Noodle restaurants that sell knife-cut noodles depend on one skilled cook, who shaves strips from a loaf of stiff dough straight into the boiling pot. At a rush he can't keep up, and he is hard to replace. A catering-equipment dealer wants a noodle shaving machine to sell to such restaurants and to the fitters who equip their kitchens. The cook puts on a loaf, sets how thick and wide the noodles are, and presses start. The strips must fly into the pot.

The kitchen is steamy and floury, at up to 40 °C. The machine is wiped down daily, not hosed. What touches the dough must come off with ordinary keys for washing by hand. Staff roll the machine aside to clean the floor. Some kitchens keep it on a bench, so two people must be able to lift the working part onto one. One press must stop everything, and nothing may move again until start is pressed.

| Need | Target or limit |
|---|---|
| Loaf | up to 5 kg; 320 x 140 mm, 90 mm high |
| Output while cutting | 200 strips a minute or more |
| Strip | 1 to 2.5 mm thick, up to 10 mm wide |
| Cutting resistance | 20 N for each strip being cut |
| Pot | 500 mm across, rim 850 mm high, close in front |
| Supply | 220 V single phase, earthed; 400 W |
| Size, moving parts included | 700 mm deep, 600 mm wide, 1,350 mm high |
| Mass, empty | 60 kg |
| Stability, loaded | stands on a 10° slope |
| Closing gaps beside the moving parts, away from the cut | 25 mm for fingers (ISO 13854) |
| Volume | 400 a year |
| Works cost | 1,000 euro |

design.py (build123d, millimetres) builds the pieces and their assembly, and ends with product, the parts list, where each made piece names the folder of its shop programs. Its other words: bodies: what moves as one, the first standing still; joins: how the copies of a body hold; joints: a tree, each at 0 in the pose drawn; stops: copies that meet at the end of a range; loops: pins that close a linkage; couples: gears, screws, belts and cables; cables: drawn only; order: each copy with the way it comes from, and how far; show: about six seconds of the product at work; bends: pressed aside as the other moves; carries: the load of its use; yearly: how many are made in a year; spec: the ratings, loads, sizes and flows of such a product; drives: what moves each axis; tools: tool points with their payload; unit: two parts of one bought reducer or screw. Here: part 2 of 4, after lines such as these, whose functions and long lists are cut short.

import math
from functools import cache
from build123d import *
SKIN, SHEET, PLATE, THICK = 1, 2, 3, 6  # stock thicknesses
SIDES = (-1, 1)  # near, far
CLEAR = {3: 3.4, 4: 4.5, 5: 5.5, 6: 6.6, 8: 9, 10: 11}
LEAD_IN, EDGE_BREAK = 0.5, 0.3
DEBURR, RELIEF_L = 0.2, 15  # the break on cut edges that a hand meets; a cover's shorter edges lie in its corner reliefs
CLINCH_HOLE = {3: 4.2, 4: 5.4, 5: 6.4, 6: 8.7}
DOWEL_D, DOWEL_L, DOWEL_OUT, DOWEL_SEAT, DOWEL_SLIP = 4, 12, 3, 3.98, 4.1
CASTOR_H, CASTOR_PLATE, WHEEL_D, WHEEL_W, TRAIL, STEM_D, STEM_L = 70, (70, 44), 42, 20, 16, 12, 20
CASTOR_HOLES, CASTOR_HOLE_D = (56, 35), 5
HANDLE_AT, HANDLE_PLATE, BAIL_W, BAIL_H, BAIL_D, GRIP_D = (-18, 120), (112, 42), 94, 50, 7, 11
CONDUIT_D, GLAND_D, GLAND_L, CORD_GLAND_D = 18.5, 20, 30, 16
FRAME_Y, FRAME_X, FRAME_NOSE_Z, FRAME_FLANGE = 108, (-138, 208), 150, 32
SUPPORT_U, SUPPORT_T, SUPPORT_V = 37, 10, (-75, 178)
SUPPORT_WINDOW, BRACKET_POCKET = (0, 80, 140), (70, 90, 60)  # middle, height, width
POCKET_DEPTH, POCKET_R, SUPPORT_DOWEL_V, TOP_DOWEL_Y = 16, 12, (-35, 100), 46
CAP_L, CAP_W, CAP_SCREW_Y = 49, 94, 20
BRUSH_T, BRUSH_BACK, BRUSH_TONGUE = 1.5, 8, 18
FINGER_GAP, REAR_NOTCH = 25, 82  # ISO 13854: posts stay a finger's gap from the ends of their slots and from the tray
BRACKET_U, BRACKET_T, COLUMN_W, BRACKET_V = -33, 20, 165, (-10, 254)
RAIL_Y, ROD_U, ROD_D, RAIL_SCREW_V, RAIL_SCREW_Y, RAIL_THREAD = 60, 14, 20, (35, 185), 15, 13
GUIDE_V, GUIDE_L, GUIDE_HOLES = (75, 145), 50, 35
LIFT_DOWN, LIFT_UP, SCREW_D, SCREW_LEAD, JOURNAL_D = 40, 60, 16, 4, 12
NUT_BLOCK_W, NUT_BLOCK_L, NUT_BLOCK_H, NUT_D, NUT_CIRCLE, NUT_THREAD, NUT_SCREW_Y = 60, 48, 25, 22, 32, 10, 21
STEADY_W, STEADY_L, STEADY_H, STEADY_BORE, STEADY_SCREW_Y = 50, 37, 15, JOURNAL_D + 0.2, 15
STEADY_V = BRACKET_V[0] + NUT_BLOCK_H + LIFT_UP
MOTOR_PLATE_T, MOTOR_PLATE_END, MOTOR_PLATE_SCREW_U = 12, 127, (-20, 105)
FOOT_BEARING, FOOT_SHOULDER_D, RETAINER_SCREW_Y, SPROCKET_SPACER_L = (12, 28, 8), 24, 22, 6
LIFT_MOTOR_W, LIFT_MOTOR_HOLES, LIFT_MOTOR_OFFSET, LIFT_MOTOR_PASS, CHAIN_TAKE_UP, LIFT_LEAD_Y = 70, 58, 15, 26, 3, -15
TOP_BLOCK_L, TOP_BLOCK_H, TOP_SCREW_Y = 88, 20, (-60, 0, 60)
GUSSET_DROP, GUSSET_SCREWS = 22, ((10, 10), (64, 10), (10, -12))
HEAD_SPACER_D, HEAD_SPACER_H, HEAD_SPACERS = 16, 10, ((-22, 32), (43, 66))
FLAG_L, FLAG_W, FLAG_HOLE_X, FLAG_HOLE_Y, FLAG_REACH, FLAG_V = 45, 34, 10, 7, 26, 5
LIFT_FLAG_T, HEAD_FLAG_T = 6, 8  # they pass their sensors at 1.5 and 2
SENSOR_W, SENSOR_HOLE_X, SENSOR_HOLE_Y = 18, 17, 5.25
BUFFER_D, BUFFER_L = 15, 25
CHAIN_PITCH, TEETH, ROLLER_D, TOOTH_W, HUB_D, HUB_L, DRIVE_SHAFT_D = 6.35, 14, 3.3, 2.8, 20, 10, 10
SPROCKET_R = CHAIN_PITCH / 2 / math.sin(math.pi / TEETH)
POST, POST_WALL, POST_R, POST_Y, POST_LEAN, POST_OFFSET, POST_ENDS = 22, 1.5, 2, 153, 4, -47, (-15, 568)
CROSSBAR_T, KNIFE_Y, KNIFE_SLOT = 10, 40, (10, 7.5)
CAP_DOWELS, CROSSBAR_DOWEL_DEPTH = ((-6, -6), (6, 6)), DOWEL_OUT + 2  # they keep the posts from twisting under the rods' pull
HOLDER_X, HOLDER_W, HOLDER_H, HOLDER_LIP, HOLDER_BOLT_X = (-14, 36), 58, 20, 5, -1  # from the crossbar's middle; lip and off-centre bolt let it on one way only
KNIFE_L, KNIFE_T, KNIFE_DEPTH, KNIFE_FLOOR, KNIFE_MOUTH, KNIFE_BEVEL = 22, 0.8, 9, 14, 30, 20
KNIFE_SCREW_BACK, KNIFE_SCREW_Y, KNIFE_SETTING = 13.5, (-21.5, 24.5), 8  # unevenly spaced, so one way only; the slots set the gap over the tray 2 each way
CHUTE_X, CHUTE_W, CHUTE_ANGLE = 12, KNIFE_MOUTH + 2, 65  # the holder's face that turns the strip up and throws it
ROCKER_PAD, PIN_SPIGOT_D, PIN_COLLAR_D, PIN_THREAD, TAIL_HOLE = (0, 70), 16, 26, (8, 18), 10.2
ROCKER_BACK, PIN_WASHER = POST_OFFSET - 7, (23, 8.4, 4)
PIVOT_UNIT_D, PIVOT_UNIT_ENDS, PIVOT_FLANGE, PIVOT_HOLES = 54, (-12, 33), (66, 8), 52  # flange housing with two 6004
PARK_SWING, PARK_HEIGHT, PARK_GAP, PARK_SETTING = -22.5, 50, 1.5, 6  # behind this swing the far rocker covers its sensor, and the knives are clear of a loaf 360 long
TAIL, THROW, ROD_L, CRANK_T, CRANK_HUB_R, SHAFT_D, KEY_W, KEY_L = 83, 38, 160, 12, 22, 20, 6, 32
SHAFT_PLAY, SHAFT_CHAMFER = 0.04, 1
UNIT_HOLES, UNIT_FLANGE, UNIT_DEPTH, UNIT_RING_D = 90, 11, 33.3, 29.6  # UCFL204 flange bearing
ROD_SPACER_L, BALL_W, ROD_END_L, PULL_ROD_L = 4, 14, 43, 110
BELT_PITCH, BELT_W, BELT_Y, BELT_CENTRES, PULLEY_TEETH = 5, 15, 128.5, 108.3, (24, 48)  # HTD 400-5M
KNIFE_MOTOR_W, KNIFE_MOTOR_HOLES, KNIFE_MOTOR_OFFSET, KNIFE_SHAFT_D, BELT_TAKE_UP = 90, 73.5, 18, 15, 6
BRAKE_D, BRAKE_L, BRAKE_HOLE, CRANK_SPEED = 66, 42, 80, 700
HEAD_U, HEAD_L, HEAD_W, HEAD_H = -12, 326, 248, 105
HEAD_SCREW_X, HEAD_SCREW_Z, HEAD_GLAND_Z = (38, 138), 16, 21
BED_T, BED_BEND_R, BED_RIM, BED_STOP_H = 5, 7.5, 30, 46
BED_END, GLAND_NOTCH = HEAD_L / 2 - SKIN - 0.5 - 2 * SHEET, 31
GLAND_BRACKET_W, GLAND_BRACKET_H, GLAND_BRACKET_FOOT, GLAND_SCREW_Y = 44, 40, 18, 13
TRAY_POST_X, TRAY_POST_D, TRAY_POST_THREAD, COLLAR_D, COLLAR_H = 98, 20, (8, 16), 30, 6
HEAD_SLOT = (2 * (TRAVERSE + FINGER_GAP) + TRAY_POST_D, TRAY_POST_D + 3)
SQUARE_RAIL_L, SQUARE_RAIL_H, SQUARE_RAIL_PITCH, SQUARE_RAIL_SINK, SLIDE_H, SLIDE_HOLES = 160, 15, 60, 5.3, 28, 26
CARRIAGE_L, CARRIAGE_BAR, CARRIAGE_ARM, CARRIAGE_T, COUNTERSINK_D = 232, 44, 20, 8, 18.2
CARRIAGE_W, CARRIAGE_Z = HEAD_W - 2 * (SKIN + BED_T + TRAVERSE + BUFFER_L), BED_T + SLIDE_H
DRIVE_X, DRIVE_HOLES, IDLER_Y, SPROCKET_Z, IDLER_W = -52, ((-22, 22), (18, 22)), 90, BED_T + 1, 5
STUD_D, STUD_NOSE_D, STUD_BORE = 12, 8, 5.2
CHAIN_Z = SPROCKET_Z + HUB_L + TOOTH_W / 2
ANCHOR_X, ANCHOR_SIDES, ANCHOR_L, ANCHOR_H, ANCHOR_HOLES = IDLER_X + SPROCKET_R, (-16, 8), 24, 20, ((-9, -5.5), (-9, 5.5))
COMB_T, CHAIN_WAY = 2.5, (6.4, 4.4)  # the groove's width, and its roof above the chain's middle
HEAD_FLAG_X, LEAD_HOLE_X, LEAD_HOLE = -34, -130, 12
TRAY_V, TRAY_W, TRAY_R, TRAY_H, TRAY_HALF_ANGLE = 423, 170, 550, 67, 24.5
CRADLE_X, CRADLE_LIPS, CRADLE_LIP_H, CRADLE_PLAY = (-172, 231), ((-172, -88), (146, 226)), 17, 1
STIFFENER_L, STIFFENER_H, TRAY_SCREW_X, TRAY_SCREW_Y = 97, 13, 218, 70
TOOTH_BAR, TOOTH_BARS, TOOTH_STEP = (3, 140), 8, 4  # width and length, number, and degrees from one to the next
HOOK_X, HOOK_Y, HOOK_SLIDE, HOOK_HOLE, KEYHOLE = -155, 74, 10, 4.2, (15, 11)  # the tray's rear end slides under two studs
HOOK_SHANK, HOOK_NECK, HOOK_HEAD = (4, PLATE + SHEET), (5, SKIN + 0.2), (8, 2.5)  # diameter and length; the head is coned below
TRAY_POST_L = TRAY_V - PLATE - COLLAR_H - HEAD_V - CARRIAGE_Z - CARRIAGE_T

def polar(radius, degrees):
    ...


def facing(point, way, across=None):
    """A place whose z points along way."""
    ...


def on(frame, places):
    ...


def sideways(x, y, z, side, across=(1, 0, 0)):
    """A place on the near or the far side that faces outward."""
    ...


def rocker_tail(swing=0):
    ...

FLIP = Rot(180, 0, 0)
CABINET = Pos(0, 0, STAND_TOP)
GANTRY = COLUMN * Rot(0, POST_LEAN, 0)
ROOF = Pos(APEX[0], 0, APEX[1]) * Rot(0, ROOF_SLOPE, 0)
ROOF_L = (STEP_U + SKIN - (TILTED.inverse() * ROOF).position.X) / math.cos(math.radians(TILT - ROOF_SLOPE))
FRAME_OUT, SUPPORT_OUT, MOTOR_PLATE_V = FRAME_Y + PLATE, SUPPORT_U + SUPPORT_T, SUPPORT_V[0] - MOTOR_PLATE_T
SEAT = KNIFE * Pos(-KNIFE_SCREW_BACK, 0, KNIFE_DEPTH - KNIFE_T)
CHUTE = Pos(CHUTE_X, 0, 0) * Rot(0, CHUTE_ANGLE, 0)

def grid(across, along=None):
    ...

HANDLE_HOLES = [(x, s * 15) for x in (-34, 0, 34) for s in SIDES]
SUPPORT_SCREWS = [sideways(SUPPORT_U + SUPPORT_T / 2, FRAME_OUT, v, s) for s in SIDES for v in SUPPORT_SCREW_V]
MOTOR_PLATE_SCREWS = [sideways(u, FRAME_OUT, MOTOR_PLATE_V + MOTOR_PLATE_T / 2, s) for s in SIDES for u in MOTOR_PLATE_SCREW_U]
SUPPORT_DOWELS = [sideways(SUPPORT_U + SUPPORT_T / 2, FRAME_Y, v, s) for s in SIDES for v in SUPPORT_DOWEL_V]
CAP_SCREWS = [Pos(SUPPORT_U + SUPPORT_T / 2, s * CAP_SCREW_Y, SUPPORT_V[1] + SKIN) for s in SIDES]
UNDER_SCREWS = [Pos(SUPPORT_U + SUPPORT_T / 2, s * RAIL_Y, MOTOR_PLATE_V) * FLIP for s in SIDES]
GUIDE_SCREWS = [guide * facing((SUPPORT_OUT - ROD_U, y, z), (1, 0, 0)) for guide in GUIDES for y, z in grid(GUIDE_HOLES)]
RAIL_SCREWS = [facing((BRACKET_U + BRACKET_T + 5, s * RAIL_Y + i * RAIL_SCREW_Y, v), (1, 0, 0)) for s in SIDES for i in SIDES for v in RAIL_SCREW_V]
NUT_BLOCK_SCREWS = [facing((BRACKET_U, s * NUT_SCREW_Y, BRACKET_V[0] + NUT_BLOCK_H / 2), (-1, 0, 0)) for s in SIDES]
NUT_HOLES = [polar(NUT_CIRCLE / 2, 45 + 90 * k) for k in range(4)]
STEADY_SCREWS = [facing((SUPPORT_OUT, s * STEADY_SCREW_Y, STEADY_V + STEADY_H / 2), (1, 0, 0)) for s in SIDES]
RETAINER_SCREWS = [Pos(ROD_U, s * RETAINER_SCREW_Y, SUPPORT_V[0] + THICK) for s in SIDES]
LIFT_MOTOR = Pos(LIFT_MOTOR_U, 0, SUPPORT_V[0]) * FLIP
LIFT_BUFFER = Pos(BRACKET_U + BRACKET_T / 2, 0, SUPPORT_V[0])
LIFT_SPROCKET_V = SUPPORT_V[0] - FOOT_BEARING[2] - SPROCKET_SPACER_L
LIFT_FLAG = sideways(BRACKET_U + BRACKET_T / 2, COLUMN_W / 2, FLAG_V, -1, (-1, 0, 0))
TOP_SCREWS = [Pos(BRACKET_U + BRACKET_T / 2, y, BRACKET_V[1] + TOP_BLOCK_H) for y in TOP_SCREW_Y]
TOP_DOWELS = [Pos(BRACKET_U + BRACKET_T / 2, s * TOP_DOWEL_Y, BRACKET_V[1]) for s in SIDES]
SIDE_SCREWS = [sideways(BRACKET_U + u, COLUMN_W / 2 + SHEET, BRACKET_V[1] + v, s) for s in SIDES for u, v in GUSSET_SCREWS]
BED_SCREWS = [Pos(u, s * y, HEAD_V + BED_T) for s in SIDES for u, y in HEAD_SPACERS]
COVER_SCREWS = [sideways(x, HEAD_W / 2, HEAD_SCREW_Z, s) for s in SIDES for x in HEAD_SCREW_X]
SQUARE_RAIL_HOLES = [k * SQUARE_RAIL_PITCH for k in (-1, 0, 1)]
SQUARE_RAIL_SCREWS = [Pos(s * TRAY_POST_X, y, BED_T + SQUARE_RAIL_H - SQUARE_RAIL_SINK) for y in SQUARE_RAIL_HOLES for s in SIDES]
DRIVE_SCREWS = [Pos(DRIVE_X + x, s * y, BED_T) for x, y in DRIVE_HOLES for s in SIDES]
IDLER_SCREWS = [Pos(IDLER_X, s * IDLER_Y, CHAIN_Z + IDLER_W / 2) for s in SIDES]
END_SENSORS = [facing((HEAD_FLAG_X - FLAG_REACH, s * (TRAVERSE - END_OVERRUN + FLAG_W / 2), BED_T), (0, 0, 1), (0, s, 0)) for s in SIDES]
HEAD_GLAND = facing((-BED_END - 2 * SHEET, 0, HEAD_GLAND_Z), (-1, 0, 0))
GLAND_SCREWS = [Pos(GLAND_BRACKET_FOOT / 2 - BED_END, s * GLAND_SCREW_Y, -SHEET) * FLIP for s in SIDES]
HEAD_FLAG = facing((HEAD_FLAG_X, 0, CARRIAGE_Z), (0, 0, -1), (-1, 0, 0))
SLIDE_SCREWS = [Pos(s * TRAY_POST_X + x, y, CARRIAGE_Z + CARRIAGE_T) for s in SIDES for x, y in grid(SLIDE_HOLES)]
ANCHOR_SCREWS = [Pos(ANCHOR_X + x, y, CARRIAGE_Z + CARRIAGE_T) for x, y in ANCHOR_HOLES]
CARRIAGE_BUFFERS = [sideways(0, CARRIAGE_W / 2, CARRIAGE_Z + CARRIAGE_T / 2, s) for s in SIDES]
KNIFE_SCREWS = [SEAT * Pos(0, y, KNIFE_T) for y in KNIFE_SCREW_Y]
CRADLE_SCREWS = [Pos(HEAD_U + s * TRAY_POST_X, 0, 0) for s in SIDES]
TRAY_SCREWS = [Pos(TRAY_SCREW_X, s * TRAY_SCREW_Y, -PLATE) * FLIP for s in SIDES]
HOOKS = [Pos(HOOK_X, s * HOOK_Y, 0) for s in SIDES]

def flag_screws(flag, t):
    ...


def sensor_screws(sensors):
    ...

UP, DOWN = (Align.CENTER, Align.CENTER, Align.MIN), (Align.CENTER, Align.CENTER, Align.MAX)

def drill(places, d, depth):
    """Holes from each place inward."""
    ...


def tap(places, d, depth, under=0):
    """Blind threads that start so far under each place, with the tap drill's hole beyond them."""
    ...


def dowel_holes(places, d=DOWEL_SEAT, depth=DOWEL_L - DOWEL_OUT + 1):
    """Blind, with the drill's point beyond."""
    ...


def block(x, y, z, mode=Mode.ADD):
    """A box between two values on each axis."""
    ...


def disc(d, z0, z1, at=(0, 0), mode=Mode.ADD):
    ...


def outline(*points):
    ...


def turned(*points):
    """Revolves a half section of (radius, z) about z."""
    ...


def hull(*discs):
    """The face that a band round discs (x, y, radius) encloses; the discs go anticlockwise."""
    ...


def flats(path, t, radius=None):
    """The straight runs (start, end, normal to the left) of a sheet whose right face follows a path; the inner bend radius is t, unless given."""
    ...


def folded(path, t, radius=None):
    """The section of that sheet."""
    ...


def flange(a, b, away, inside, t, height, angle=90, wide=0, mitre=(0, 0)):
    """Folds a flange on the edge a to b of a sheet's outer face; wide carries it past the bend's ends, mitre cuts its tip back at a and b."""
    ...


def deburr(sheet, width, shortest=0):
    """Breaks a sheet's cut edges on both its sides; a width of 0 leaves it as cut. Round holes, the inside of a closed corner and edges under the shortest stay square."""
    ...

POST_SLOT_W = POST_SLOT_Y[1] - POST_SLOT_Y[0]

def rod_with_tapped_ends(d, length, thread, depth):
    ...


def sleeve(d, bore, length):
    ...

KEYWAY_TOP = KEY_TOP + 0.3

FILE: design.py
def make_crank():
    with BuildPart() as part:
        extrude(hull((0, 0, CRANK_HUB_R), (-THROW, 0, 13)), CRANK_T / 2, both=True)
        with Locations(Pos(0, 0, CRANK_T / 2), Pos(0, 0, -CRANK_T / 2) * FLIP):
            CounterSinkHole(SHAFT_D / 2, SHAFT_D / 2 + LEAD_IN, counter_sink_angle=90)
        block((0, KEYWAY_TOP), (-KEY_W / 2, KEY_W / 2), (-CRANK_T, CRANK_T), Mode.SUBTRACT)
        drill([Pos(-THROW, 0, CRANK_T / 2)], 10, CRANK_T)
        drill([facing((CRANK_HUB_R, 0, 0), (1, 0, 0))], 5, CRANK_HUB_R)
    return part.part


def make_rod_spacer():
    with BuildPart() as part:
        sleeve(14, TAIL_HOLE, ROD_SPACER_L)
    return part.part


# Gantry
def make_rocker_plate():
    tail = rocker_tail(-POST_LEAN)
    with BuildPart() as part:
        extrude(hull((tail.X, tail.Y, 14), (0, 0, 22), (POST_OFFSET + POST / 2, ROCKER_PAD[1], 8), (ROCKER_BACK + 4, ROCKER_PAD[1], 4), (ROCKER_BACK + 4, ROCKER_PAD[0], 4)), THICK / 2, both=True)
        with Locations(Pos(0, 0, THICK / 2), Pos(0, 0, -THICK / 2) * FLIP):
            CounterSinkHole(PIN_SPIGOT_D / 2, PIN_SPIGOT_D / 2 + LEAD_IN, counter_sink_angle=90)
        drill([Pos(tail.X, tail.Y, THICK / 2)], TAIL_HOLE, THICK)
    return part.part


PIN_COLLAR_L, PIN_INNER = (POST_Y - THICK - FRAME_OUT - end for end in PIVOT_UNIT_ENDS[::-1])


def make_pivot_pin():
    """Clamped in both bearings between its collar and a washer."""
    r, spigot, top, end = (SHAFT_D - SHAFT_PLAY) / 2, (PIN_SPIGOT_D - SHAFT_PLAY) / 2, THICK - 0.5, 0.5 - PIN_INNER
    with BuildPart() as part:
        turned((0, end), (r - SHAFT_CHAMFER, end), (r, end + SHAFT_CHAMFER), (r, -PIN_COLLAR_L), (PIN_COLLAR_D / 2, -PIN_COLLAR_L), (PIN_COLLAR_D / 2, 0), (spigot, 0), (spigot, top - LEAD_IN), (spigot - LEAD_IN, top), (0, top))
        tap([Pos(0, 0, top), Pos(0, 0, end) * FLIP], *PIN_THREAD)
    return part.part


def make_post():
    with BuildPart() as part:
        with BuildSketch():
            RectangleRounded(POST, POST, POST_R)
            RectangleRounded(POST - 2 * POST_WALL, POST - 2 * POST_WALL, POST_R - POST_WALL, mode=Mode.SUBTRACT)
        extrude(amount=POST_ENDS[1] - POST_ENDS[0])
    return part.part


def make_post_cap():
    with BuildPart() as part:
        with BuildSketch():
            RectangleRounded(POST, POST, POST_R)
            Circle(3, mode=Mode.SUBTRACT)
            with Locations(*CAP_DOWELS):
                Circle(DOWEL_SEAT / 2, mode=Mode.SUBTRACT)
        extrude(amount=THICK)
    return part.part


CROSSBAR_DOWELS = [Pos(-s * x, y + s * (POST_Y + POST / 2), 0) for s in SIDES for x, y in CAP_DOWELS]  # mirrored, so that the crossbar goes on one way only


def make_crossbar(edge=DEBURR):
    with BuildPart() as part:
        with BuildSketch():
            RectangleRounded(POST, 2 * (POST_Y + POST), POST_R)
            with GridLocations(0, 2 * POST_Y + POST, 1, 2):
                Circle(CLEAR[6] / 2, mode=Mode.SUBTRACT)
            with Locations((HOLDER_BOLT_X, 0)), GridLocations(0, 2 * KNIFE_Y, 1, 2):  # the knives are set sideways in these slots
                SlotCenterToCenter(*KNIFE_SLOT, rotation=90, mode=Mode.SUBTRACT)
        extrude(amount=CROSSBAR_T)
        dowel_holes([dowel * FLIP for dowel in CROSSBAR_DOWELS], DOWEL_SLIP, CROSSBAR_DOWEL_DEPTH)
        deburr(part, edge)
    return part.part


def make_knife_holder():
    """The knife's ears lie on its sloping seat, and the scoop hangs in the chute."""
    length, ahead = HOLDER_X[1] - HOLDER_X[0], (Align.MIN, Align.CENTER, Align.MIN)
    with BuildPart() as part:
        block(HOLDER_X, (-HOLDER_W / 2, HOLDER_W / 2), (HOLDER_LIP - HOLDER_H, HOLDER_LIP))
        with Locations((-POST / 2, 0, 0)):
            Box(length, HOLDER_W, HOLDER_LIP, align=ahead, mode=Mode.SUBTRACT)
        with Locations(SEAT):
            Box(length, HOLDER_W, HOLDER_H, align=UP, mode=Mode.SUBTRACT)
        with Locations(CHUTE):
            Box(2 * length, CHUTE_W, length, align=UP, mode=Mode.SUBTRACT)
        drill([Pos(HOLDER_BOLT_X, 0, 0)], 6, HOLDER_H)
        drill(KNIFE_SCREWS, 4, HOLDER_H)
    return part.part


KNIFE_PATH = [(-HOLDER_W / 2, KNIFE_DEPTH - KNIFE_T), (-KNIFE_MOUTH / 2, KNIFE_DEPTH - KNIFE_T), (-KNIFE_FLOOR / 2, 0)]
KNIFE_PATH += [(-y, z) for y, z in KNIFE_PATH[::-1]]
KNIFE_BEND_R, KNIFE_RUN_OUT = 1.5 * KNIFE_T, 0.9
KNIFE_EDGES = flats(KNIFE_PATH, KNIFE_T, KNIFE_BEND_R)[1:4]


def make_knife_blank():
    """A scoop, open at both ends: the strip of dough runs up through it."""
    with BuildPart() as part:
        extrude(Plane.YZ * folded(KNIFE_PATH, KNIFE_T, KNIFE_BEND_R), KNIFE_L, dir=(-1, 0, 0))
        with BuildSketch(Plane.XY.offset(KNIFE_DEPTH)):
            with Locations(*[(-KNIFE_SCREW_BACK, y) for y in KNIFE_SCREW_Y]):
                SlotCenterToCenter(KNIFE_SETTING, CLEAR[4])
        extrude(amount=-KNIFE_T, mode=Mode.SUBTRACT)
    return part.part


def make_knife():
    """Floor and flanks are ground to an edge on the inside."""
    rise = KNIFE_T + 0.5
    bevel = outline((0, 0), (0, rise), (-rise / math.tan(math.radians(KNIFE_BEVEL)), rise))
    with BuildPart() as part:
        add(make_knife_blank())
        for a, b, left in KNIFE_EDGES:
            face = Plane((0, *tuple((a + b) / 2)[:2]), x_dir=(1, 0, 0), z_dir=(0, left.X, left.Y))
            extrude(face.location * (Plane.XZ * bevel), (b - a).length / 2 + KNIFE_RUN_OUT, both=True, mode=Mode.SUBTRACT)
    return part.part


# Lift
def lighten(u, depth, v, height, width):
    """A pocket from a plate's front face."""
    with BuildSketch(Plane.YZ.offset(u)) as sketch:
        with Locations((0, v)):
            RectangleRounded(width, height, POCKET_R)
    extrude(sketch.sketch, -depth, mode=Mode.SUBTRACT)


def make_support_plate():
    with BuildPart() as part:
        block((SUPPORT_U, SUPPORT_OUT), (-FRAME_Y, FRAME_Y), SUPPORT_V)
        lighten(SUPPORT_OUT, SUPPORT_T, *SUPPORT_WINDOW)
        drill(GUIDE_SCREWS, CLEAR[6], SUPPORT_T)
        drill(STEADY_SCREWS, CLEAR[5], SUPPORT_T)
        tap(SUPPORT_SCREWS, 5, 15, PLATE)
        tap(UNDER_SCREWS, 5, 15, MOTOR_PLATE_T)
        tap(CAP_SCREWS, 4, 9, SKIN)
        dowel_holes(SUPPORT_DOWELS)
    return part.part


def make_column_cap():
    """Keeps flour off the lead screw, between the rails."""
    with BuildPart() as part:
        with BuildSketch(Plane.XY.offset(SUPPORT_V[1])):
            with Locations((SUPPORT_OUT - CAP_L / 2, 0)):
                RectangleRounded(CAP_L, CAP_W, 3)
        extrude(amount=SKIN)
        drill(CAP_SCREWS, CLEAR[4], SKIN)
    return part.part


def make_motor_plate():
    with BuildPart() as part:
        block((BRACKET_U, MOTOR_PLATE_END), (-FRAME_Y, FRAME_Y), (MOTOR_PLATE_V, SUPPORT_V[0]))
        with Locations((ROD_U, 0, SUPPORT_V[0])):
            CounterSinkHole(FOOT_BEARING[1] / 2, FOOT_BEARING[1] / 2 + LEAD_IN, FOOT_BEARING[2], 90)
            Hole(FOOT_SHOULDER_D / 2)
        drill([LIFT_MOTOR * FLIP], LIFT_MOTOR_PASS, MOTOR_PLATE_T)
        with BuildSketch(Plane(LIFT_MOTOR)):  # the motor slides to tension the chain, which runs between its screws
            with Locations(*[(x - LIFT_MOTOR_OFFSET, y) for x, y in grid(LIFT_MOTOR_HOLES)]):
                SlotCenterToCenter(CHAIN_TAKE_UP, CLEAR[5])
        extrude(amount=MOTOR_PLATE_T, mode=Mode.SUBTRACT)
        drill(UNDER_SCREWS, CLEAR[5], MOTOR_PLATE_T)
        drill(RETAINER_SCREWS + [LIFT_BUFFER], 4, MOTOR_PLATE_T + THICK)
        tap(MOTOR_PLATE_SCREWS, 5, 15, PLATE)
    return part.part


def make_retainer():
    with BuildPart() as part:
        extrude(hull((0, -RETAINER_SCREW_Y, 7), (0, 0, 18), (0, RETAINER_SCREW_Y, 7), (0, 0, 18)), THICK, dir=(0, 0, 1))
        Hole(FOOT_SHOULDER_D / 2)
        drill([Pos(0, s * RETAINER_SCREW_Y, THICK) for s in SIDES], CLEAR[4], THICK)
    return part.part


def make_sprocket_spacer():
    with BuildPart() as part:
        sleeve(SCREW_D, DRIVE_SHAFT_D + 0.2, SPROCKET_SPACER_L)
    return part.part


def make_lift_bracket():
    with BuildPart() as part:
        block((BRACKET_U, BRACKET_U + BRACKET_T), (-COLUMN_W / 2, COLUMN_W / 2), BRACKET_V)
        lighten(BRACKET_U + BRACKET_T, POCKET_DEPTH, *BRACKET_POCKET)
        tap(RAIL_SCREWS, 5, RAIL_THREAD, 5)
        drill(NUT_BLOCK_SCREWS, CLEAR[6], BRACKET_T)
        tap(TOP_SCREWS, 6, 18, TOP_BLOCK_H)
        dowel_holes(TOP_DOWELS)
        tap([screw for screw in SIDE_SCREWS if screw.position.Z < BRACKET_V[1]], 5, 12, SHEET)
        tap(flag_screws(LIFT_FLAG, LIFT_FLAG_T), 4, 12, LIFT_FLAG_T)
    return part.part


def make_nut_block():
    back = BRACKET_U + BRACKET_T - ROD_U
    with BuildPart() as part:
        block((back, back + NUT_BLOCK_L), (-NUT_BLOCK_W / 2, NUT_BLOCK_W / 2), (0, NUT_BLOCK_H))
        with Locations(FLIP):
            CounterSinkHole(NUT_D / 2, NUT_D / 2 + LEAD_IN, counter_sink_angle=90)
        tap([Pos(hole) * FLIP for hole in NUT_HOLES], 4, NUT_THREAD)
        tap([facing((back, s * NUT_SCREW_Y, NUT_BLOCK_H / 2), (-1, 0, 0)) for s in SIDES], 6, 17)
    return part.part


def make_steady():
    front = SUPPORT_U - ROD_U
    with BuildPart() as part:
        block((front - STEADY_L, front), (-STEADY_W / 2, STEADY_W / 2), (0, STEADY_H))
        with Locations(FLIP):
            CounterSinkHole(STEADY_BORE / 2, STEADY_BORE / 2 + LEAD_IN, counter_sink_angle=90)
        tap([facing((front, s * STEADY_SCREW_Y, STEADY_H / 2), (1, 0, 0)) for s in SIDES], 5, 17)
    return part.part


TOP_BLOCK = Pos(BRACKET_U, 0, BRACKET_V[1])


def make_top_block():
    with BuildPart() as part:
        block((0, TOP_BLOCK_L), (-COLUMN_W / 2, COLUMN_W / 2), (0, TOP_BLOCK_H))
        drill(on(TOP_BLOCK.inverse(), TOP_SCREWS), CLEAR[6], TOP_BLOCK_H)
        drill(on(TOP_BLOCK.inverse(), [dowel * FLIP for dowel in TOP_DOWELS]), DOWEL_SLIP, TOP_BLOCK_H)
        drill(on(TOP_BLOCK.inverse(), BED_SCREWS), 6, TOP_BLOCK_H + HEAD_SPACER_H + BED_T)
        tap(on(TOP_BLOCK.inverse(), [screw for screw in SIDE_SCREWS if screw.position.Z > BRACKET_V[1]]), 5, 12, SHEET)
    return part.part


def make_gusset():
    with BuildPart() as part:
        with BuildSketch() as sketch:
            Polygon((0, -GUSSET_DROP), (BRACKET_T, -GUSSET_DROP), (BRACKET_T + 12, 0), (TOP_BLOCK_L, 0), (TOP_BLOCK_L, TOP_BLOCK_H), (0, TOP_BLOCK_H), align=None)
            fillet(sketch.vertices(), 2)
            with Locations(*GUSSET_SCREWS):
                Circle(CLEAR[5] / 2, mode=Mode.SUBTRACT)
        extrude(amount=SHEET / 2, both=True)
    return part.part


def make_head_spacer():
    with BuildPart() as part:
        sleeve(HEAD_SPACER_D, CLEAR[6], HEAD_SPACER_H)
    return part.part


def flag_plate(t):
    with BuildSketch() as sketch:
        with Locations((FLAG_L / 2 - FLAG_HOLE_X, 0)):
            RectangleRounded(FLAG_L, FLAG_W, 2)
        with GridLocations(0, 2 * FLAG_HOLE_Y, 1, 2):
            Circle(CLEAR[4] / 2, mode=Mode.SUBTRACT)
    extrude(sketch.sketch, t)


def make_lift_flag():
    """Needs no setting: the knives are set to the tray where this has stopped it."""
    with BuildPart() as part:
        flag_plate(LIFT_FLAG_T)
    return part.part


def make_traverse_flag():
    with BuildPart() as part:
        flag_plate(HEAD_FLAG_T)
    return part.part


# Head
def make_bed(edge=DEBURR):
    x, side = BED_END, HEAD_W / 2 - SKIN
    with BuildPart() as part:
        extrude(Plane.YZ * folded([(-side, BED_STOP_H), (-side, 0), (side, 0), (side, BED_STOP_H)], BED_T, BED_BEND_R), x, both=True)
        for s in SIDES:  # the rims stay high only where the buffers meet them
            extrude(Plane.XZ * outline((s * 20, BED_STOP_H), (s * 60, BED_RIM), (s * x, BED_RIM), (s * x, BED_STOP_H)), side, both=True, mode=Mode.SUBTRACT)
        drill(COVER_SCREWS + GLAND_SCREWS, 4, 2 * BED_T)
        drill(SQUARE_RAIL_SCREWS, 4, SQUARE_RAIL_H)
        drill(IDLER_SCREWS, 5, CHAIN_Z + IDLER_W)
        drill(sensor_screws(END_SENSORS), 3, SENSOR_W)
        drill([Pos(u - HEAD_U, s * y, BED_T) for s in SIDES for u, y in HEAD_SPACERS], CLEAR[6], BED_T)
        drill([Pos(LEAD_HOLE_X, 0, BED_T)], LEAD_HOLE, BED_T)
        with BuildSketch():  # the motor slides to tension the chain
            with Locations((DRIVE_X, 0)):
                SlotCenterToCenter(4, 14)
            with Locations(*[(screw.position.X, screw.position.Y) for screw in DRIVE_SCREWS]):
                SlotCenterToCenter(4, CLEAR[5])
        extrude(amount=BED_T, mode=Mode.SUBTRACT)
        deburr(part, edge)
    return part.part


def make_head_cover(edge=DEBURR):
    x, y = HEAD_L / 2 - 2 * SKIN, HEAD_W / 2 - 2 * SKIN
    with BuildPart() as part:
        block((-x, x), (-y, y), (HEAD_H - SKIN, HEAD_H))
        for s in SIDES:
            flange((-x, s * y, HEAD_H), (x, s * y, HEAD_H), (0, s, 0), (0, 0, -1), SKIN, HEAD_H, wide=2 * SKIN)
            flange((s * x, -y, HEAD_H), (s * x, y, HEAD_H), (s, 0, 0), (0, 0, -1), SKIN, HEAD_H, wide=SKIN - 0.2)
        with BuildSketch(Plane.XY.offset(HEAD_H)):
            with GridLocations(2 * TRAY_POST_X, 0, 2, 1):
                SlotOverall(*HEAD_SLOT, rotation=90)
        extrude(amount=-SKIN, mode=Mode.SUBTRACT)
        drill(COVER_SCREWS, CLEAR[4], SKIN)
        with BuildSketch(Plane.YZ.offset(-HEAD_L / 2)):  # open below, so that the cover lifts off the gland
            SlotCenterToCenter(2 * HEAD_GLAND_Z, GLAND_NOTCH, rotation=90)
        extrude(amount=SKIN, mode=Mode.SUBTRACT)
        deburr(part, edge, RELIEF_L)
    return part.part


def make_gland_bracket():
    """Holds the conduit to the bed."""
    x = -BED_END - 2 * SHEET
    with BuildPart() as part:
        extrude(Plane.XZ * folded([(x, GLAND_BRACKET_H), (x, -SHEET), (GLAND_BRACKET_FOOT - BED_END, -SHEET)], SHEET), GLAND_BRACKET_W / 2, both=True)
        drill([HEAD_GLAND], GLAND_D + 0.5, SHEET)
        drill(GLAND_SCREWS, CLEAR[4], SHEET)
    return part.part


CARRIAGE = Pos(0, 0, CARRIAGE_Z)
POST_SEATS = [Pos(s * TRAY_POST_X, 0, 0) * FLIP for s in SIDES]


def make_carriage():
    with BuildPart() as part:
        with BuildSketch() as sketch:
            Rectangle(CARRIAGE_L, CARRIAGE_BAR)
            Rectangle(CARRIAGE_ARM, CARRIAGE_W)
            fillet(sketch.vertices(), 2)
        extrude(amount=CARRIAGE_T)
        with Locations(*POST_SEATS):
            CounterSinkHole(CLEAR[8] / 2, COUNTERSINK_D / 2, counter_sink_angle=90)
        drill(on(CARRIAGE.inverse(), SLIDE_SCREWS + ANCHOR_SCREWS), CLEAR[4], CARRIAGE_T)
        drill(on(CARRIAGE.inverse(), flag_screws(HEAD_FLAG, HEAD_FLAG_T)), 4, HEAD_FLAG_T + CARRIAGE_T)
        tap(on(CARRIAGE.inverse(), CARRIAGE_BUFFERS), 4, 12)
    return part.part

ANCHOR_GROOVE, ANCHOR_STEP = (CHAIN_Z + z - CARRIAGE_Z for z in (CHAIN_WAY[1], COMB_T / 2))


def make_chain_anchor():
    """Straddles the chain's straight run: its long leg keeps the chain on the comb, which is screwed under its short one."""
    with BuildPart() as part:
        block(ANCHOR_SIDES, (-ANCHOR_L / 2, ANCHOR_L / 2), (-ANCHOR_H, 0))
        block((-CHAIN_WAY[0] / 2, CHAIN_WAY[0] / 2), (-ANCHOR_L, ANCHOR_L), (-ANCHOR_H, ANCHOR_GROOVE), Mode.SUBTRACT)
        block((ANCHOR_SIDES[0], 0), (-ANCHOR_L, ANCHOR_L), (-ANCHOR_H, ANCHOR_STEP), Mode.SUBTRACT)
        drill([Pos(*hole) for hole in ANCHOR_HOLES], CLEAR[4], ANCHOR_H)
    return part.part


def make_chain_comb():
    """Four teeth that stand between the chain's rollers."""
    with BuildPart() as part:
        with BuildSketch():
            with Locations((ANCHOR_SIDES[0], 0)):
                Rectangle(2 - ANCHOR_SIDES[0], 4 * CHAIN_PITCH, align=(Align.MIN, Align.CENTER))
            with Locations((2, 0)), GridLocations(0, CHAIN_PITCH, 1, 5):
                SlotCenterToCenter(4, ROLLER_D + 0.2, mode=Mode.SUBTRACT)
            with Locations(*ANCHOR_HOLES):
                Circle(CLINCH_HOLE[4] / 2, mode=Mode.SUBTRACT)
        extrude(amount=COMB_T / 2, both=True)
    return part.part


def make_idler_stud():
    with BuildPart() as part:
        top, r, nose = CHAIN_Z - IDLER_W / 2 - BED_T, STUD_D / 2, STUD_NOSE_D / 2
        turned((STUD_BORE / 2, 0), (r, 0), (r, top - 1 - r + nose), (nose, top - 1), (nose, top), (STUD_BORE / 2, top))
    return part.part


def make_tray_post():
    with BuildPart() as part:
        rod_with_tapped_ends(TRAY_POST_D, TRAY_POST_L, *TRAY_POST_THREAD)
    return part.part


def make_collar():
    with BuildPart() as part:
        sleeve(COLLAR_D, 8.5, COLLAR_H)
    return part.part


# Tray
CRADLE_Y = TRAY_W / 2 + CRADLE_PLAY + PLATE
CRADLE_WINDOWS = ((HEAD_U, 110), (170, 80))  # middle and length
TRAY_WINDOWS = ((-145, 130), (-5, 120), (131, 126))  # middle and length


def make_cradle(edge=DEBURR):
    y = CRADLE_Y - 2 * PLATE
    with BuildPart() as part:
        block(CRADLE_X, (PLATE - y, y - PLATE), (-PLATE, 0))  # its edges stand back from the bends
        for x0, x1 in CRADLE_LIPS:
            block((x0, x1), (-y, y), (-PLATE, 0))
            for s in SIDES:
                flange((x0, s * y, -PLATE), (x1, s * y, -PLATE), (0, s, 0), (0, 0, 1), PLATE, CRADLE_LIP_H, mitre=(2, 2))
        with BuildSketch():
            for x, length in CRADLE_WINDOWS:
                with Locations((x, 0)):
                    RectangleRounded(length, TRAY_W - 60, 15)
        extrude(amount=-PLATE, mode=Mode.SUBTRACT)
        drill(CRADLE_SCREWS, 8.5, PLATE)
        drill(TRAY_SCREWS, CLEAR[5], PLATE)
        drill(HOOKS, HOOK_HOLE, PLATE)
        deburr(part, edge)
    return part.part


def make_stiffener():
    with BuildPart() as part:
        extrude(Plane.YZ * folded([(CRADLE_Y, -STIFFENER_H), (CRADLE_Y, 0), (-CRADLE_Y, 0), (-CRADLE_Y, -STIFFENER_H)], SHEET), STIFFENER_L, dir=(1, 0, 0))
        drill([Pos(HEAD_U - TRAY_POST_X - CRADLE_X[0], 0, 0)], COLLAR_D + 2, SHEET)
        drill(on(Pos(-CRADLE_X[0], 0, 0), HOOKS), HOOK_HOLE, SHEET)
    return part.part


def make_tray_stud():
    (shank, below), (neck, gap), (head, t) = HOOK_SHANK, HOOK_NECK, HOOK_HEAD
    with BuildPart() as part:
        turned((0, -below), (shank / 2 - EDGE_BREAK, -below), (shank / 2, EDGE_BREAK - below), (shank / 2, 0), (neck / 2, 0), (neck / 2, gap), (head / 2, gap + (head - neck) / 2), (head / 2, gap + t), (0, gap + t))
    return part.part


def tray_curve(depth):
    """The line of the tray's skin, so deep under its outer face: arch, short flats, rounded ends, and aprons down to z = 0."""
    centre, out = Vector(0, TRAY_H - TRAY_R), polar(1, 90 - TRAY_HALF_ANGLE)
    way, arch_end = Vector(out.Y, -out.X), centre + out * (TRAY_R - depth)
    flat_end = arch_end + way * 3
    apron = flat_end + (Vector(1, 0) - out) * (2 * SKIN - depth)
    points = [arch_end, flat_end, apron, Vector(apron.X, 0)]
    edges = [Edge.make_three_point_arc(arch_end, (0, TRAY_H - depth), (-arch_end.X, arch_end.Y))]
    for s in SIDES:
        a, b, c, d = (Vector(s * p.X, p.Y) for p in points)
        edges += [Edge.make_line(a, b), Edge.make_tangent_arc(b, b - a, c), Edge.make_line(c, d)]
    return Face(Wire.combine([*edges, Edge.make_line(d, (-d.X, 0))])[0])


def make_tray_skin(edge=DEBURR):
    """The wetted loaf is pressed on it and on its tooth bars."""
    with BuildPart() as part:
        extrude(Plane.XZ * tray_curve(0), TRAY_W / 2, both=True)
        extrude(Plane.XZ * tray_curve(SKIN), TRAY_W / 2, both=True, mode=Mode.SUBTRACT)
        deburr(part, edge)
    return part.part


def make_tooth_bar(edge=DEBURR):
    """Grips the loaf, and is lower than the gap under the knives at the lift's hard stop."""
    with BuildPart() as part:
        Box(*TOOTH_BAR, SHEET, align=UP)
        deburr(part, edge)
    return part.part


def make_tray_body():
    y = TRAY_W / 2
    with BuildPart() as part:
        extrude(Plane.YZ * folded([(-y, TRAY_H), (-y, 0), (y, 0), (y, TRAY_H)], SKIN), TRAY_R / 2, both=True)
        extrude(Plane.XZ * tray_curve(SKIN), y, both=True, mode=Mode.INTERSECT)
        with BuildSketch():  # open below, for washing
            for x, length in TRAY_WINDOWS:
                with Locations((x, 0)):
                    RectangleRounded(length, TRAY_W - 50, 12)
            with Locations(*on(Pos(-HOOK_SLIDE, 0, 0), HOOKS)):  # keyholes
                SlotOverall(*KEYHOLE)
            with Locations(*on(Pos(-HOOK_SLIDE / 2, 0, 0), HOOKS)):
                SlotCenterToCenter(HOOK_SLIDE + 2, HOOK_NECK[0] + 0.8)
        extrude(amount=SKIN, mode=Mode.SUBTRACT)
        drill(TRAY_SCREWS, CLINCH_HOLE[5], PLATE + SKIN)
    return part.part


# Standard parts
HEADS = {  # diameter, height, key
    "ISO4762": {3: (5.5, 3, 2.5), 4: (7, 4, 3), 5: (8.5, 5, 4), 6: (10, 6, 5), 8: (13, 8, 6)},
    "ISO7380": {3: (5.7, 1.65, 2), 4: (7.6, 2.2, 2.5), 5: (9.5, 2.75, 3), 6: (10.5, 3.3, 4), 8: (14, 4.4, 5), 10: (17.5, 5.5, 6)},
}
NUTS = {"ISO4032": {5: (8, 4.7), 8: (13, 6.8), 10: (16, 8.4)}, "ISO4035": {10: (16, 5), 12: (18, 6), 24: (36, 12)}}  # across flats, height
WASHERS = {6: (6.4, 12, 1.6), 10: (10.5, 20, 2)}
CLINCH_BODY = {4: (7.9, 2), 5: (8.7, 2), 6: (11, 4)}  # diameter, height


def hexagon(flats_across, z0, z1, mode=Mode.ADD):
    corners = [polar(flats_across / math.sqrt(3), 60 * k) + Vector(0, 0, z0) for k in range(6)]
    extrude(outline(*corners), z1 - z0, dir=(0, 0, 1), mode=mode)


def nut_body(flats_across, height, bore):
    r, corner = flats_across / 2, flats_across / math.sqrt(3)
    turned((bore / 2, 0), (r, 0), (corner + 0.1, 0.8 * (corner - r)), (corner + 0.1, height - 0.8 * (corner - r)), (r, height), (bore / 2, height))
    hexagon(flats_across, 0, height, Mode.INTERSECT)


@cache
def make_standard(name):
    """Screws, nuts and the like, by standard and size."""
    kind, size = name.split()
    d, length = (*map(float, size.lstrip("M").split("x")), 0)[:2]
    r = d / 2
    shank = [(r, 0.5 - length), (r - 0.5, -length), (0, -length)]
    with BuildPart() as part:
        if kind in HEADS:
            across, height, key = HEADS[kind][d]
            rim = across / 2
            crown = [(0.9 * rim, height), (rim, 0.9 * height)] if kind == "ISO4762" else [(0.42 * rim, height), (0.9 * rim, 0.4 * height), (rim, 0.15 * height)]
            turned((0, height), *crown, (rim, 0), (r, 0), *shank)
            hexagon(key, 0.45 * height, height, Mode.SUBTRACT)
        elif kind == "ISO10642":
            turned((0, 0), (1.12 * d, 0), (r, -0.62 * d), *shank)
            hexagon(0.625 * d, -0.44 * d, 0, Mode.SUBTRACT)
        elif kind == "ISO4026":
            turned((0, 0), (r, 0), *shank)
            hexagon(r, -0.39 * d, 0, Mode.SUBTRACT)
        elif kind in NUTS:
            nut_body(*NUTS[kind][d], d)
        elif kind == "ISO7040":
            across, height = NUTS["ISO4032"][d]
            nut_body(across, height, d)
            turned((r, height), (0.75 * d, height), (0.75 * d, height + 0.2 * d), (0.64 * d, height + 0.3 * d), (r, height + 0.3 * d))
        elif kind == "ISO7089":
            bore, across, height = WASHERS[d]
            disc(across, 0, height)
            Hole(bore / 2)
        elif kind == "CLINCH":
            disc(CLINCH_HOLE[d], -0.9, 0)
            disc(CLINCH_BODY[d][0], 0, CLINCH_BODY[d][1])
            Hole(r)
        elif kind == "STANDOFF":
            disc(CLINCH_HOLE[d], 0, length)
            Hole(r)
        elif kind == "STUD":
            turned((0, 0), (r, 0), (r, length - 0.6), (r - 0.6, length), (0, length))
        elif kind == "ISO2338":
            turned((0, 0), (r - 0.3, 0), (r, 0.6), (r, length - 0.6), (r - 0.3, length), (0, length))
        elif kind == "ROD":
            disc(d, -length, 0)
    return part.part


def make_thin_nut(flats_across, height, bore):
    with BuildPart() as part:
        nut_body(flats_across, height, bore)
    return part.part


def make_ring(d, bore, z0, z1):
    with BuildPart() as part:
        disc(d, z0, z1)
        Hole(bore / 2)
    return part.part


def make_key():
    with BuildPart() as part:
        with BuildSketch():
            SlotOverall(KEY_L, KEY_W)
        extrude(amount=KEY_W)
    return part.part


# Castors and handles
AXLE_Z, FORK_Y = WHEEL_D / 2 - CASTOR_H, WHEEL_W / 2 + 2


def castor_plate():
    with BuildSketch() as sketch:
        RectangleRounded(*CASTOR_PLATE, 5)
        with Locations(*grid(*CASTOR_HOLES)):
            Circle(CASTOR_HOLE_D / 2, mode=Mode.SUBTRACT)
    extrude(sketch.sketch, -SHEET)
    disc(STEM_D, 0, STEM_L)


def castor_fork(cheek, x):
    for s in SIDES:
        extrude(Pos(0, s * FORK_Y, 0) * (Plane.XZ * cheek), SHEET, dir=(0, s, 0))
        with Locations(sideways(x, FORK_Y + SHEET, AXLE_Z, s)):
            Cone(5, 3, 2, align=UP)
    with Locations(sideways(x, 0, AXLE_Z, 1)):
        Cylinder(3, 2 * FORK_Y)


def make_rigid_castor():
    with BuildPart() as part:
        castor_plate()
        reach = CASTOR_PLATE[0] / 2 - 3
        castor_fork(hull((0, AXLE_Z, 6.5), (reach, -3, 2), (-reach, -3, 2)), 0)
    return part.part


def make_swivel_plate():
    with BuildPart() as part:
        castor_plate()
        turned((0, -SHEET), (4, -SHEET), (4, -12.1), (7, -12.1), (7, -14), (0, -14))
    return part.part


def make_swivel_fork():
    with BuildPart() as part:
        turned((4.05, -SHEET), (17, -SHEET), (20, -5), (20, -12), (4.05, -12))
        castor_fork(hull((TRAIL, AXLE_Z, 6.5), (34, -18, 5), (30, -11, 2), (-14, -12, 3)), TRAIL)
        with Locations(*[sideways(x, FORK_Y + SHEET, -20, s) for s in SIDES for x in (19, 31)]):  # the brake's rivets
            Cone(3, 2, 1, align=UP)
        pedal = [(30, -12), (44, -24), (54, -24), (50, -12), (80, -8)]
        extrude(Plane.XZ * folded(pedal, SHEET, 1), FORK_Y + 1, both=True)
    return part.part


def make_wheel_centre():
    with BuildPart() as part:
        w = WHEEL_W / 2
        turned((3.1, -FORK_Y + 0.1), (6, -FORK_Y + 0.1), (6, 3 - w), (10, 3 - w), (11, -w), (16, -w), (16, w), (11, w), (10, w - 3), (6, w - 3), (6, FORK_Y - 0.1), (3.1, FORK_Y - 0.1))
    return part.part


def make_tyre():
    with BuildPart() as part:
        Cylinder(WHEEL_D / 2, WHEEL_W)
        fillet(part.edges().filter_by(GeomType.CIRCLE), 3)
        Hole(16)
    return part.part


HINGE_Z = GRIP_D / 2


def make_handle_plate():
    with BuildPart() as part:
        with BuildSketch():
            RectangleRounded(*HANDLE_PLATE, 8)
        extrude(amount=1.5)
        with Locations(facing((0, 0, HINGE_Z), (1, 0, 0))):
            Cylinder(HINGE_Z - 0.5, BAIL_W - 24)
            Cylinder(BAIL_D / 2 + 0.1, BAIL_W, mode=Mode.SUBTRACT)
        for s in SIDES:  # lugs stop the bail square to the wall
            block((s * (BAIL_W / 2 - 5), s * (BAIL_W / 2 + 4)), (-BAIL_D / 2 - 2, -BAIL_D / 2), (0, 16))
        drill([Pos(x, y, 1.5) for x, y in HANDLE_HOLES], CLEAR[4], 1.5)
    return part.part


def make_bail():
    with BuildPart() as part:
        with BuildLine(Plane.XY.offset(HINGE_Z)):
            FilletPolyline((10, 0), (BAIL_W / 2, 0), (BAIL_W / 2, BAIL_H), (-BAIL_W / 2, BAIL_H), (-BAIL_W / 2, 0), (-10, 0), radius=6)
        with BuildSketch(Plane((10, 0, HINGE_Z), z_dir=(1, 0, 0))):
            Circle(BAIL_D / 2)
        sweep()
    return part.part


# Drive parts
def make_flange_unit():
    with BuildPart() as part:
        extrude(hull((-UNIT_HOLES / 2, 0, 11.5), (0, 0, 30), (UNIT_HOLES / 2, 0, 11.5), (0, 0, 30)), UNIT_FLANGE, dir=(0, 0, 1))
        turned((0, 0), (29, 0), (27, 25.5), (0, 25.5))
        Hole(UNIT_RING_D / 2 + 0.05)
        drill([Pos(s * UNIT_HOLES / 2, 0, UNIT_FLANGE) for s in SIDES], 12, UNIT_FLANGE)
    return part.part


def make_pivot_unit():
    """Two bearings apart: unlike one self-aligning insert, it holds the post upright and takes the rod's overhung pull."""
    width, t = PIVOT_FLANGE
    with BuildPart() as part:
        with BuildSketch():
            RectangleRounded(width, width, 6)
        extrude(amount=t)
        disc(PIVOT_UNIT_D, *PIVOT_UNIT_ENDS)
        Hole(UNIT_RING_D / 2 + 0.05)
        drill([Pos(x, y, t) for x, y in grid(PIVOT_HOLES)], CLEAR[5], t)
    return part.part


RING_SCREW = facing((UNIT_RING_D / 2, 0, UNIT_DEPTH - 4), (1, 0, 0))


def make_unit_ring():
    with BuildPart() as part:
        disc(UNIT_RING_D, UNIT_DEPTH - 31, UNIT_DEPTH)
        Hole(SHAFT_D / 2)
        drill([RING_SCREW], 6, 8)
    return part.part


def make_rod_end():
    with BuildPart() as part:
        Cylinder(14, 10.5)
        revolve(outline((11, 0), (ROD_END_L, 0), (ROD_END_L, 9.5), (36.5, 9.5), (36.5, 7.5), (17, 7.5), (11, 5)), Axis.X)
        Sphere(9.55, mode=Mode.SUBTRACT)
        drill([facing((ROD_END_L, 0, 0), (1, 0, 0))], 10, 22)
    return part.part


def make_rod_ball():
    with BuildPart() as part:
        Sphere(9.5)
        Box(20, 20, BALL_W, mode=Mode.INTERSECT)
        Hole(5.03)
    return part.part


def pulley_radius(teeth):
    return teeth * BELT_PITCH / math.tau - 0.57


def make_pulley(teeth, bore, key_w, key_top, flanged):
    """With flanges, or with a hub that butts on the crank: the belt slides on over that one."""
    r, half = pulley_radius(teeth), BELT_W / 2 + 0.5
    with BuildPart() as part:
        with BuildSketch():
            Circle(r)
            with PolarLocations(r - 0.6, teeth):
                Circle(1.55, mode=Mode.SUBTRACT)
        extrude(amount=half, both=True)
        if flanged:
            for s in SIDES:
                disc(2 * r + 6, s * half, s * (half + 1.5))
        else:
            disc(2 * bore, half, POST_Y - CRANK_T - BELT_Y)
        Hole(bore / 2)
        block((0, key_top + 0.3), (-key_w / 2, key_w / 2), (-BELT_W, BELT_W), Mode.SUBTRACT)
        drill([facing((r, 0, 0), (1, 0, 0))], 5, r)
    return part.part


def make_belt():
    small, large = map(pulley_radius, PULLEY_TEETH)
    with BuildPart() as part:
        for grown, mode in ((1.8, Mode.ADD), (0, Mode.SUBTRACT)):
            extrude(hull((0, 0, small + grown), (-BELT_CENTRES, 0, large + grown)), BELT_W / 2, both=True, mode=mode)
    return part.part


def gearhead(width, depth, holes, thread, centre):
    """The square gearhead of a parallel-shaft gearmotor; its face lies on z = 0."""
    with BuildSketch() as sketch:
        with Locations(centre):
            RectangleRounded(width, width, 6)
    extrude(sketch.sketch, -depth)
    drill([Pos(centre[0] + x, centre[1] + y, 0) for x, y in grid(holes)], thread, 16)


def make_knife_motor():
    centre = (-KNIFE_MOTOR_OFFSET, 0)
    with BuildPart() as part:
        gearhead(KNIFE_MOTOR_W, 77, KNIFE_MOTOR_HOLES, 6, centre)
        disc(KNIFE_MOTOR_W - 8, -77, -160, centre)
        with Locations((*centre, -77)), PolarLocations(KNIFE_MOTOR_W / 2 - 3, 18):  # cooling ribs
            Box(4, 3, 83, align=DOWN)
        disc(KNIFE_MOTOR_W, -160, -202, centre)
        disc(BRAKE_D, -202, -202 - BRAKE_L, centre)
        disc(34, 0, PLATE)
        disc(KNIFE_SHAFT_D + 0.1, PLATE, -20, mode=Mode.SUBTRACT)
    return part.part


KNIFE_KEY_TOP = KNIFE_SHAFT_D / 2 + 2


def make_knife_motor_shaft():
    with BuildPart() as part:
        turned((0, -20), (KNIFE_SHAFT_D / 2, -20), (KNIFE_SHAFT_D / 2, 37), (KNIFE_SHAFT_D / 2 - 1, 38), (0, 38))
        block((0, KNIFE_KEY_TOP), (-2.5, 2.5), (10, 35))
    return part.part


def make_lift_motor():
    centre = (-LIFT_MOTOR_OFFSET, 0)
    with BuildPart() as part:
        gearhead(LIFT_MOTOR_W, 50, LIFT_MOTOR_HOLES, 5, centre)
        disc(LIFT_MOTOR_W - 6, -50, -127, centre)
        disc(36, -127, -142, centre)  # the encoder's cap
        disc(22, 0, 3)
        disc(DRIVE_SHAFT_D + 0.1, 3, -12, mode=Mode.SUBTRACT)
    return part.part


def make_traverse_motor():
    with BuildPart() as part:
        block((-30, 26), (-30, 30), (-52, -3))
        fillet(part.edges().filter_by(Axis.Z), 6)
        for x, y in DRIVE_HOLES:
            for s in SIDES:
                disc(11, -3, 0, (x, s * y))
                drill([Pos(x, s * y, 0)], 5, 12)
        with BuildSketch(Plane.XZ) as can:
            with Locations((-30, -30)):
                Rectangle(58, 25, align=(Align.MAX, Align.MIN))
            fillet(can.vertices().group_by(Axis.X)[0].sort_by(Axis.Y)[-1], 9)
        revolve(axis=Axis((0, 0, -30), (1, 0, 0)))
        disc(DRIVE_SHAFT_D + 0.1, 0, -12, mode=Mode.SUBTRACT)
    return part.part


SHAFT_FLAT = DRIVE_SHAFT_D / 2 - 1


def make_flatted_shaft(length):
    with BuildPart() as part:
        r = DRIVE_SHAFT_D / 2
        turned((0, -12), (r, -12), (r, length - LEAD_IN), (r - LEAD_IN, length), (0, length))
        block((SHAFT_FLAT, r), (-r, r), (4, length), Mode.SUBTRACT)
    return part.part


def sprocket_teeth(z):
    with BuildSketch(Plane.XY.offset(z)) as sketch:
        Circle(SPROCKET_R + 1.5)
        with PolarLocations(SPROCKET_R, TEETH):
            add(hull((0, 0, ROLLER_D / 2 + 0.05), (4, 0, 3.6)), mode=Mode.SUBTRACT)
    extrude(sketch.sketch, TOOTH_W)


def make_sprocket():
    with BuildPart() as part:
        disc(HUB_D, 0, HUB_L)
        sprocket_teeth(HUB_L)
        Hole(DRIVE_SHAFT_D / 2)
        drill([facing((HUB_D / 2, 0, HUB_L / 2), (1, 0, 0))], 4, HUB_D / 2)
    return part.part


def make_idler():
    with BuildPart() as part:
        Cylinder(HUB_D / 2, IDLER_W - 0.4)
        sprocket_teeth(-TOOTH_W / 2)
        Hole(5.05)
    return part.part


def make_chain(*centres):
    """Two rows of side plates round sprockets at these centres, with the rollers of the free runs."""
    with BuildPart() as part:
        for s in SIDES:
            for grown, mode in ((2.9, Mode.ADD), (-2.9, Mode.SUBTRACT)):
                extrude(Pos(0, 0, s * (TOOTH_W / 2 + 0.05)) * hull(*[(x, y, SPROCKET_R + grown) for x, y in centres]), 2.5, dir=(0, 0, s), mode=mode)
        for run in hull(*[(x, y, SPROCKET_R) for x, y in centres]).edges().filter_by(GeomType.LINE):
            count = int((run.length - 22) / CHAIN_PITCH)
            with Locations(*[run @ 0.5 + run % 0.5 * (k - count / 2) * CHAIN_PITCH for k in range(count + 1)]):
                Cylinder(ROLLER_D / 2, TOOTH_W + 1)
    return part.part


def make_round_rail():
    foot = BRACKET_U + BRACKET_T - ROD_U
    with BuildPart() as part:
        with BuildSketch(Plane.XY.offset(BRACKET_V[0])):
            Circle(ROD_D / 2)
            half = [(foot, 22.5), (foot + 5, 22.5), (foot + 5, 9.5), (-9, 4)]
            Polygon(*half[::-1], *[(x, -y) for x, y in half], align=None)
        extrude(amount=BRACKET_V[1] - BRACKET_V[0])
        drill([facing((foot + 5, s * RAIL_SCREW_Y, v), (1, 0, 0)) for s in SIDES for v in RAIL_SCREW_V], CLEAR[5], 5)
    return part.part


GUIDE_THREADS = [facing((SUPPORT_U - ROD_U, y, z), (1, 0, 0)) for y, z in grid(GUIDE_HOLES)]


def make_guide_block():
    with BuildPart() as part:
        block((-16, SUPPORT_U - ROD_U), (-24, 24), (-GUIDE_L / 2, GUIDE_L / 2))
        Hole(ROD_D / 2 + 0.03)
        extrude(outline((-16, -11), (-6, -5), (-6, 5), (-16, 11)), GUIDE_L, both=True, mode=Mode.SUBTRACT)
        drill(GUIDE_THREADS, 6, 13)
    return part.part


def make_lead_screw():  # bought with its ends machined
    """From its shoulder on the bearing: thread, top journal; below, bearing seat, sprocket seat with a flat, and M10 end."""
    top, r, journal, tail = STEADY_V - SUPPORT_V[0] - 1, SCREW_D / 2, JOURNAL_D / 2, DRIVE_SHAFT_D / 2
    hub = LIFT_SPROCKET_V - SUPPORT_V[0]
    with BuildPart() as part:
        turned((0, top + STEADY_H), (journal - LEAD_IN, top + STEADY_H), (journal, top + STEADY_H - LEAD_IN), (journal, top), (r, top), (r, 0), (journal, 0), (journal, 0.5 - FOOT_BEARING[2]), (tail, 0.5 - FOOT_BEARING[2]), (tail, hub - 20), (0, hub - 20))
        block((SHAFT_FLAT, tail), (-tail, tail), (hub - 1, hub - HUB_L + 1), Mode.SUBTRACT)
    return part.part


def make_lead_nut():
    with BuildPart() as part:
        turned((SCREW_D / 2 + 0.05, -5), (20, -5), (20, 0), (NUT_D / 2 - 0.02, 0), (NUT_D / 2 - 0.02, NUT_BLOCK_H - 1), (SCREW_D / 2 + 0.05, NUT_BLOCK_H - 1))
        drill([Pos(hole) for hole in NUT_HOLES], CLEAR[4], 5)
    return part.part


def square_rail_section(play):
    half = [(7.5, -play), (7.5, 6), (5.5, 8), (5.5, 10), (7.5, 12), (7.5, SQUARE_RAIL_H + play)]
    return Plane.XZ * outline(*[(x + play, z) for x, z in half], *[(-x - play, z) for x, z in half[::-1]])


def make_square_rail():
    with BuildPart() as part:
        extrude(square_rail_section(0), SQUARE_RAIL_L / 2, both=True)
        with Locations(*[(0, y, SQUARE_RAIL_H) for y in SQUARE_RAIL_HOLES]):
            CounterBoreHole(CLEAR[4] / 2, 3.75, SQUARE_RAIL_SINK)
    return part.part


def make_slide_block():
    with BuildPart() as part:
        block((-17, 17), (-20, 20), (4.3, SLIDE_H))
        block((-16, 16), (-30.5, 30.5), (4.3, SLIDE_H - 1))
        extrude(square_rail_section(0.03), 31, both=True, mode=Mode.SUBTRACT)
        drill([Pos(x, y, SLIDE_H) for x, y in grid(SLIDE_HOLES)], 4, 6)
    return part.part


def make_buffer():
    with BuildPart() as part:
        disc(BUFFER_D, 0, BUFFER_L)
        fillet(part.edges().sort_by(Axis.Z)[-1], 2)
        disc(4, 0, -10)
    return part.part


def make_post_brush():
    """Two rows of bristles that meet over a slot of the roof and keep flour out; the post parts them."""
    half, end = POST_SLOT_W / 2 + BRUSH_BACK, ROOF_L - 3 * SKIN
    with BuildPart() as part:
        block((2 * SKIN, end), (-half, half), (0, BRUSH_T))
        block((0, end - BRUSH_BACK), (-0.25, 0.25), (0, BRUSH_T), Mode.SUBTRACT)
        with Locations((CABINET * ROOF).inverse() * GANTRY * Pos(POST_OFFSET, 0, 0)):
            Box(POST + 0.6, POST + 0.6, POST_ENDS[1], align=UP, mode=Mode.SUBTRACT)
    return part.part


def make_notch_brush():
    """The same under a notch of the rear cover; its tongue reaches in under the roof."""
    half, depth = POST_SLOT_W / 2, (-SKIN - BRUSH_T, -SKIN)
    with BuildPart() as part:
        block((-half - BRUSH_BACK, half + BRUSH_BACK), (0, REAR_NOTCH + BRUSH_BACK), depth)
        block((0.5 - half, half - 0.5), (-BRUSH_TONGUE, 0), depth)
        block((-0.25, 0.25), (-BRUSH_TONGUE, REAR_NOTCH), depth, Mode.SUBTRACT)
    return part.part


def make_head_brush():
    """The same under a slot of the head's cover, round a tray post."""
    with BuildPart() as part:
        Box(HEAD_SLOT[1] + 2 * BRUSH_BACK, HEAD_SLOT[0] + 2 * BRUSH_BACK, BRUSH_T, align=DOWN)
        Box(0.5, HEAD_SLOT[0], BRUSH_T, align=DOWN, mode=Mode.SUBTRACT)
        Hole(TRAY_POST_D / 2 + 0.3)  # the parted bristles
    return part.part


# Electrics
def make_sensor():
    with BuildPart() as part:
        block((-SENSOR_W / 2, 1.5 * SENSOR_W), (-SENSOR_W / 2, SENSOR_W / 2), (0, SENSOR_W))
        with Locations(*[(SENSOR_HOLE_X, s * SENSOR_HOLE_Y, SENSOR_W) for s in SIDES]):
            CounterBoreHole(CLEAR[3] / 2, 3, 5)
    return part.part


PARK_REACH = POST_Y - THICK - FRAME_OUT - PARK_GAP


def make_park_sensor():
    with BuildPart() as part:
        disc(12, PARK_REACH, -11)
    return part.part


def make_button(cap):
    with BuildPart() as part:
        r = cap / 2 + 0.1
        turned((0, -38), (9, -38), (9, -22), (11, -22), (11, 0), (14.5, 0), (14.5, 9), (13.5, 11), (r, 11), (r, 6), (0, 6))
    return part.part


def make_button_cap(cap):
    with BuildPart() as part:
        disc(cap, 6, 13)
        fillet(part.edges().sort_by(Axis.Z)[-1], 1)
    return part.part


def make_mushroom_head():
    with BuildPart() as part:
        turned((0, 6), (11, 6), (11, 16), (20, 16), (20, 22), (17, 25), (0, 26))
    return part.part


def make_legend_plate():
    with BuildPart() as part:
        Box(13, 27, 0.8, align=UP)
    return part.part


def make_conduit_gland():
    with BuildPart() as part:
        turned((0, -9), (GLAND_D / 2, -9), (GLAND_D / 2, 0), (12.5, 0), (12.5, GLAND_L - 2), (11, GLAND_L), (0, GLAND_L))
        hexagon(25, 0, 6)
        with Locations((0, 0, GLAND_L)):
            CounterBoreHole(7.5, CONDUIT_D / 2, 18)
    return part.part
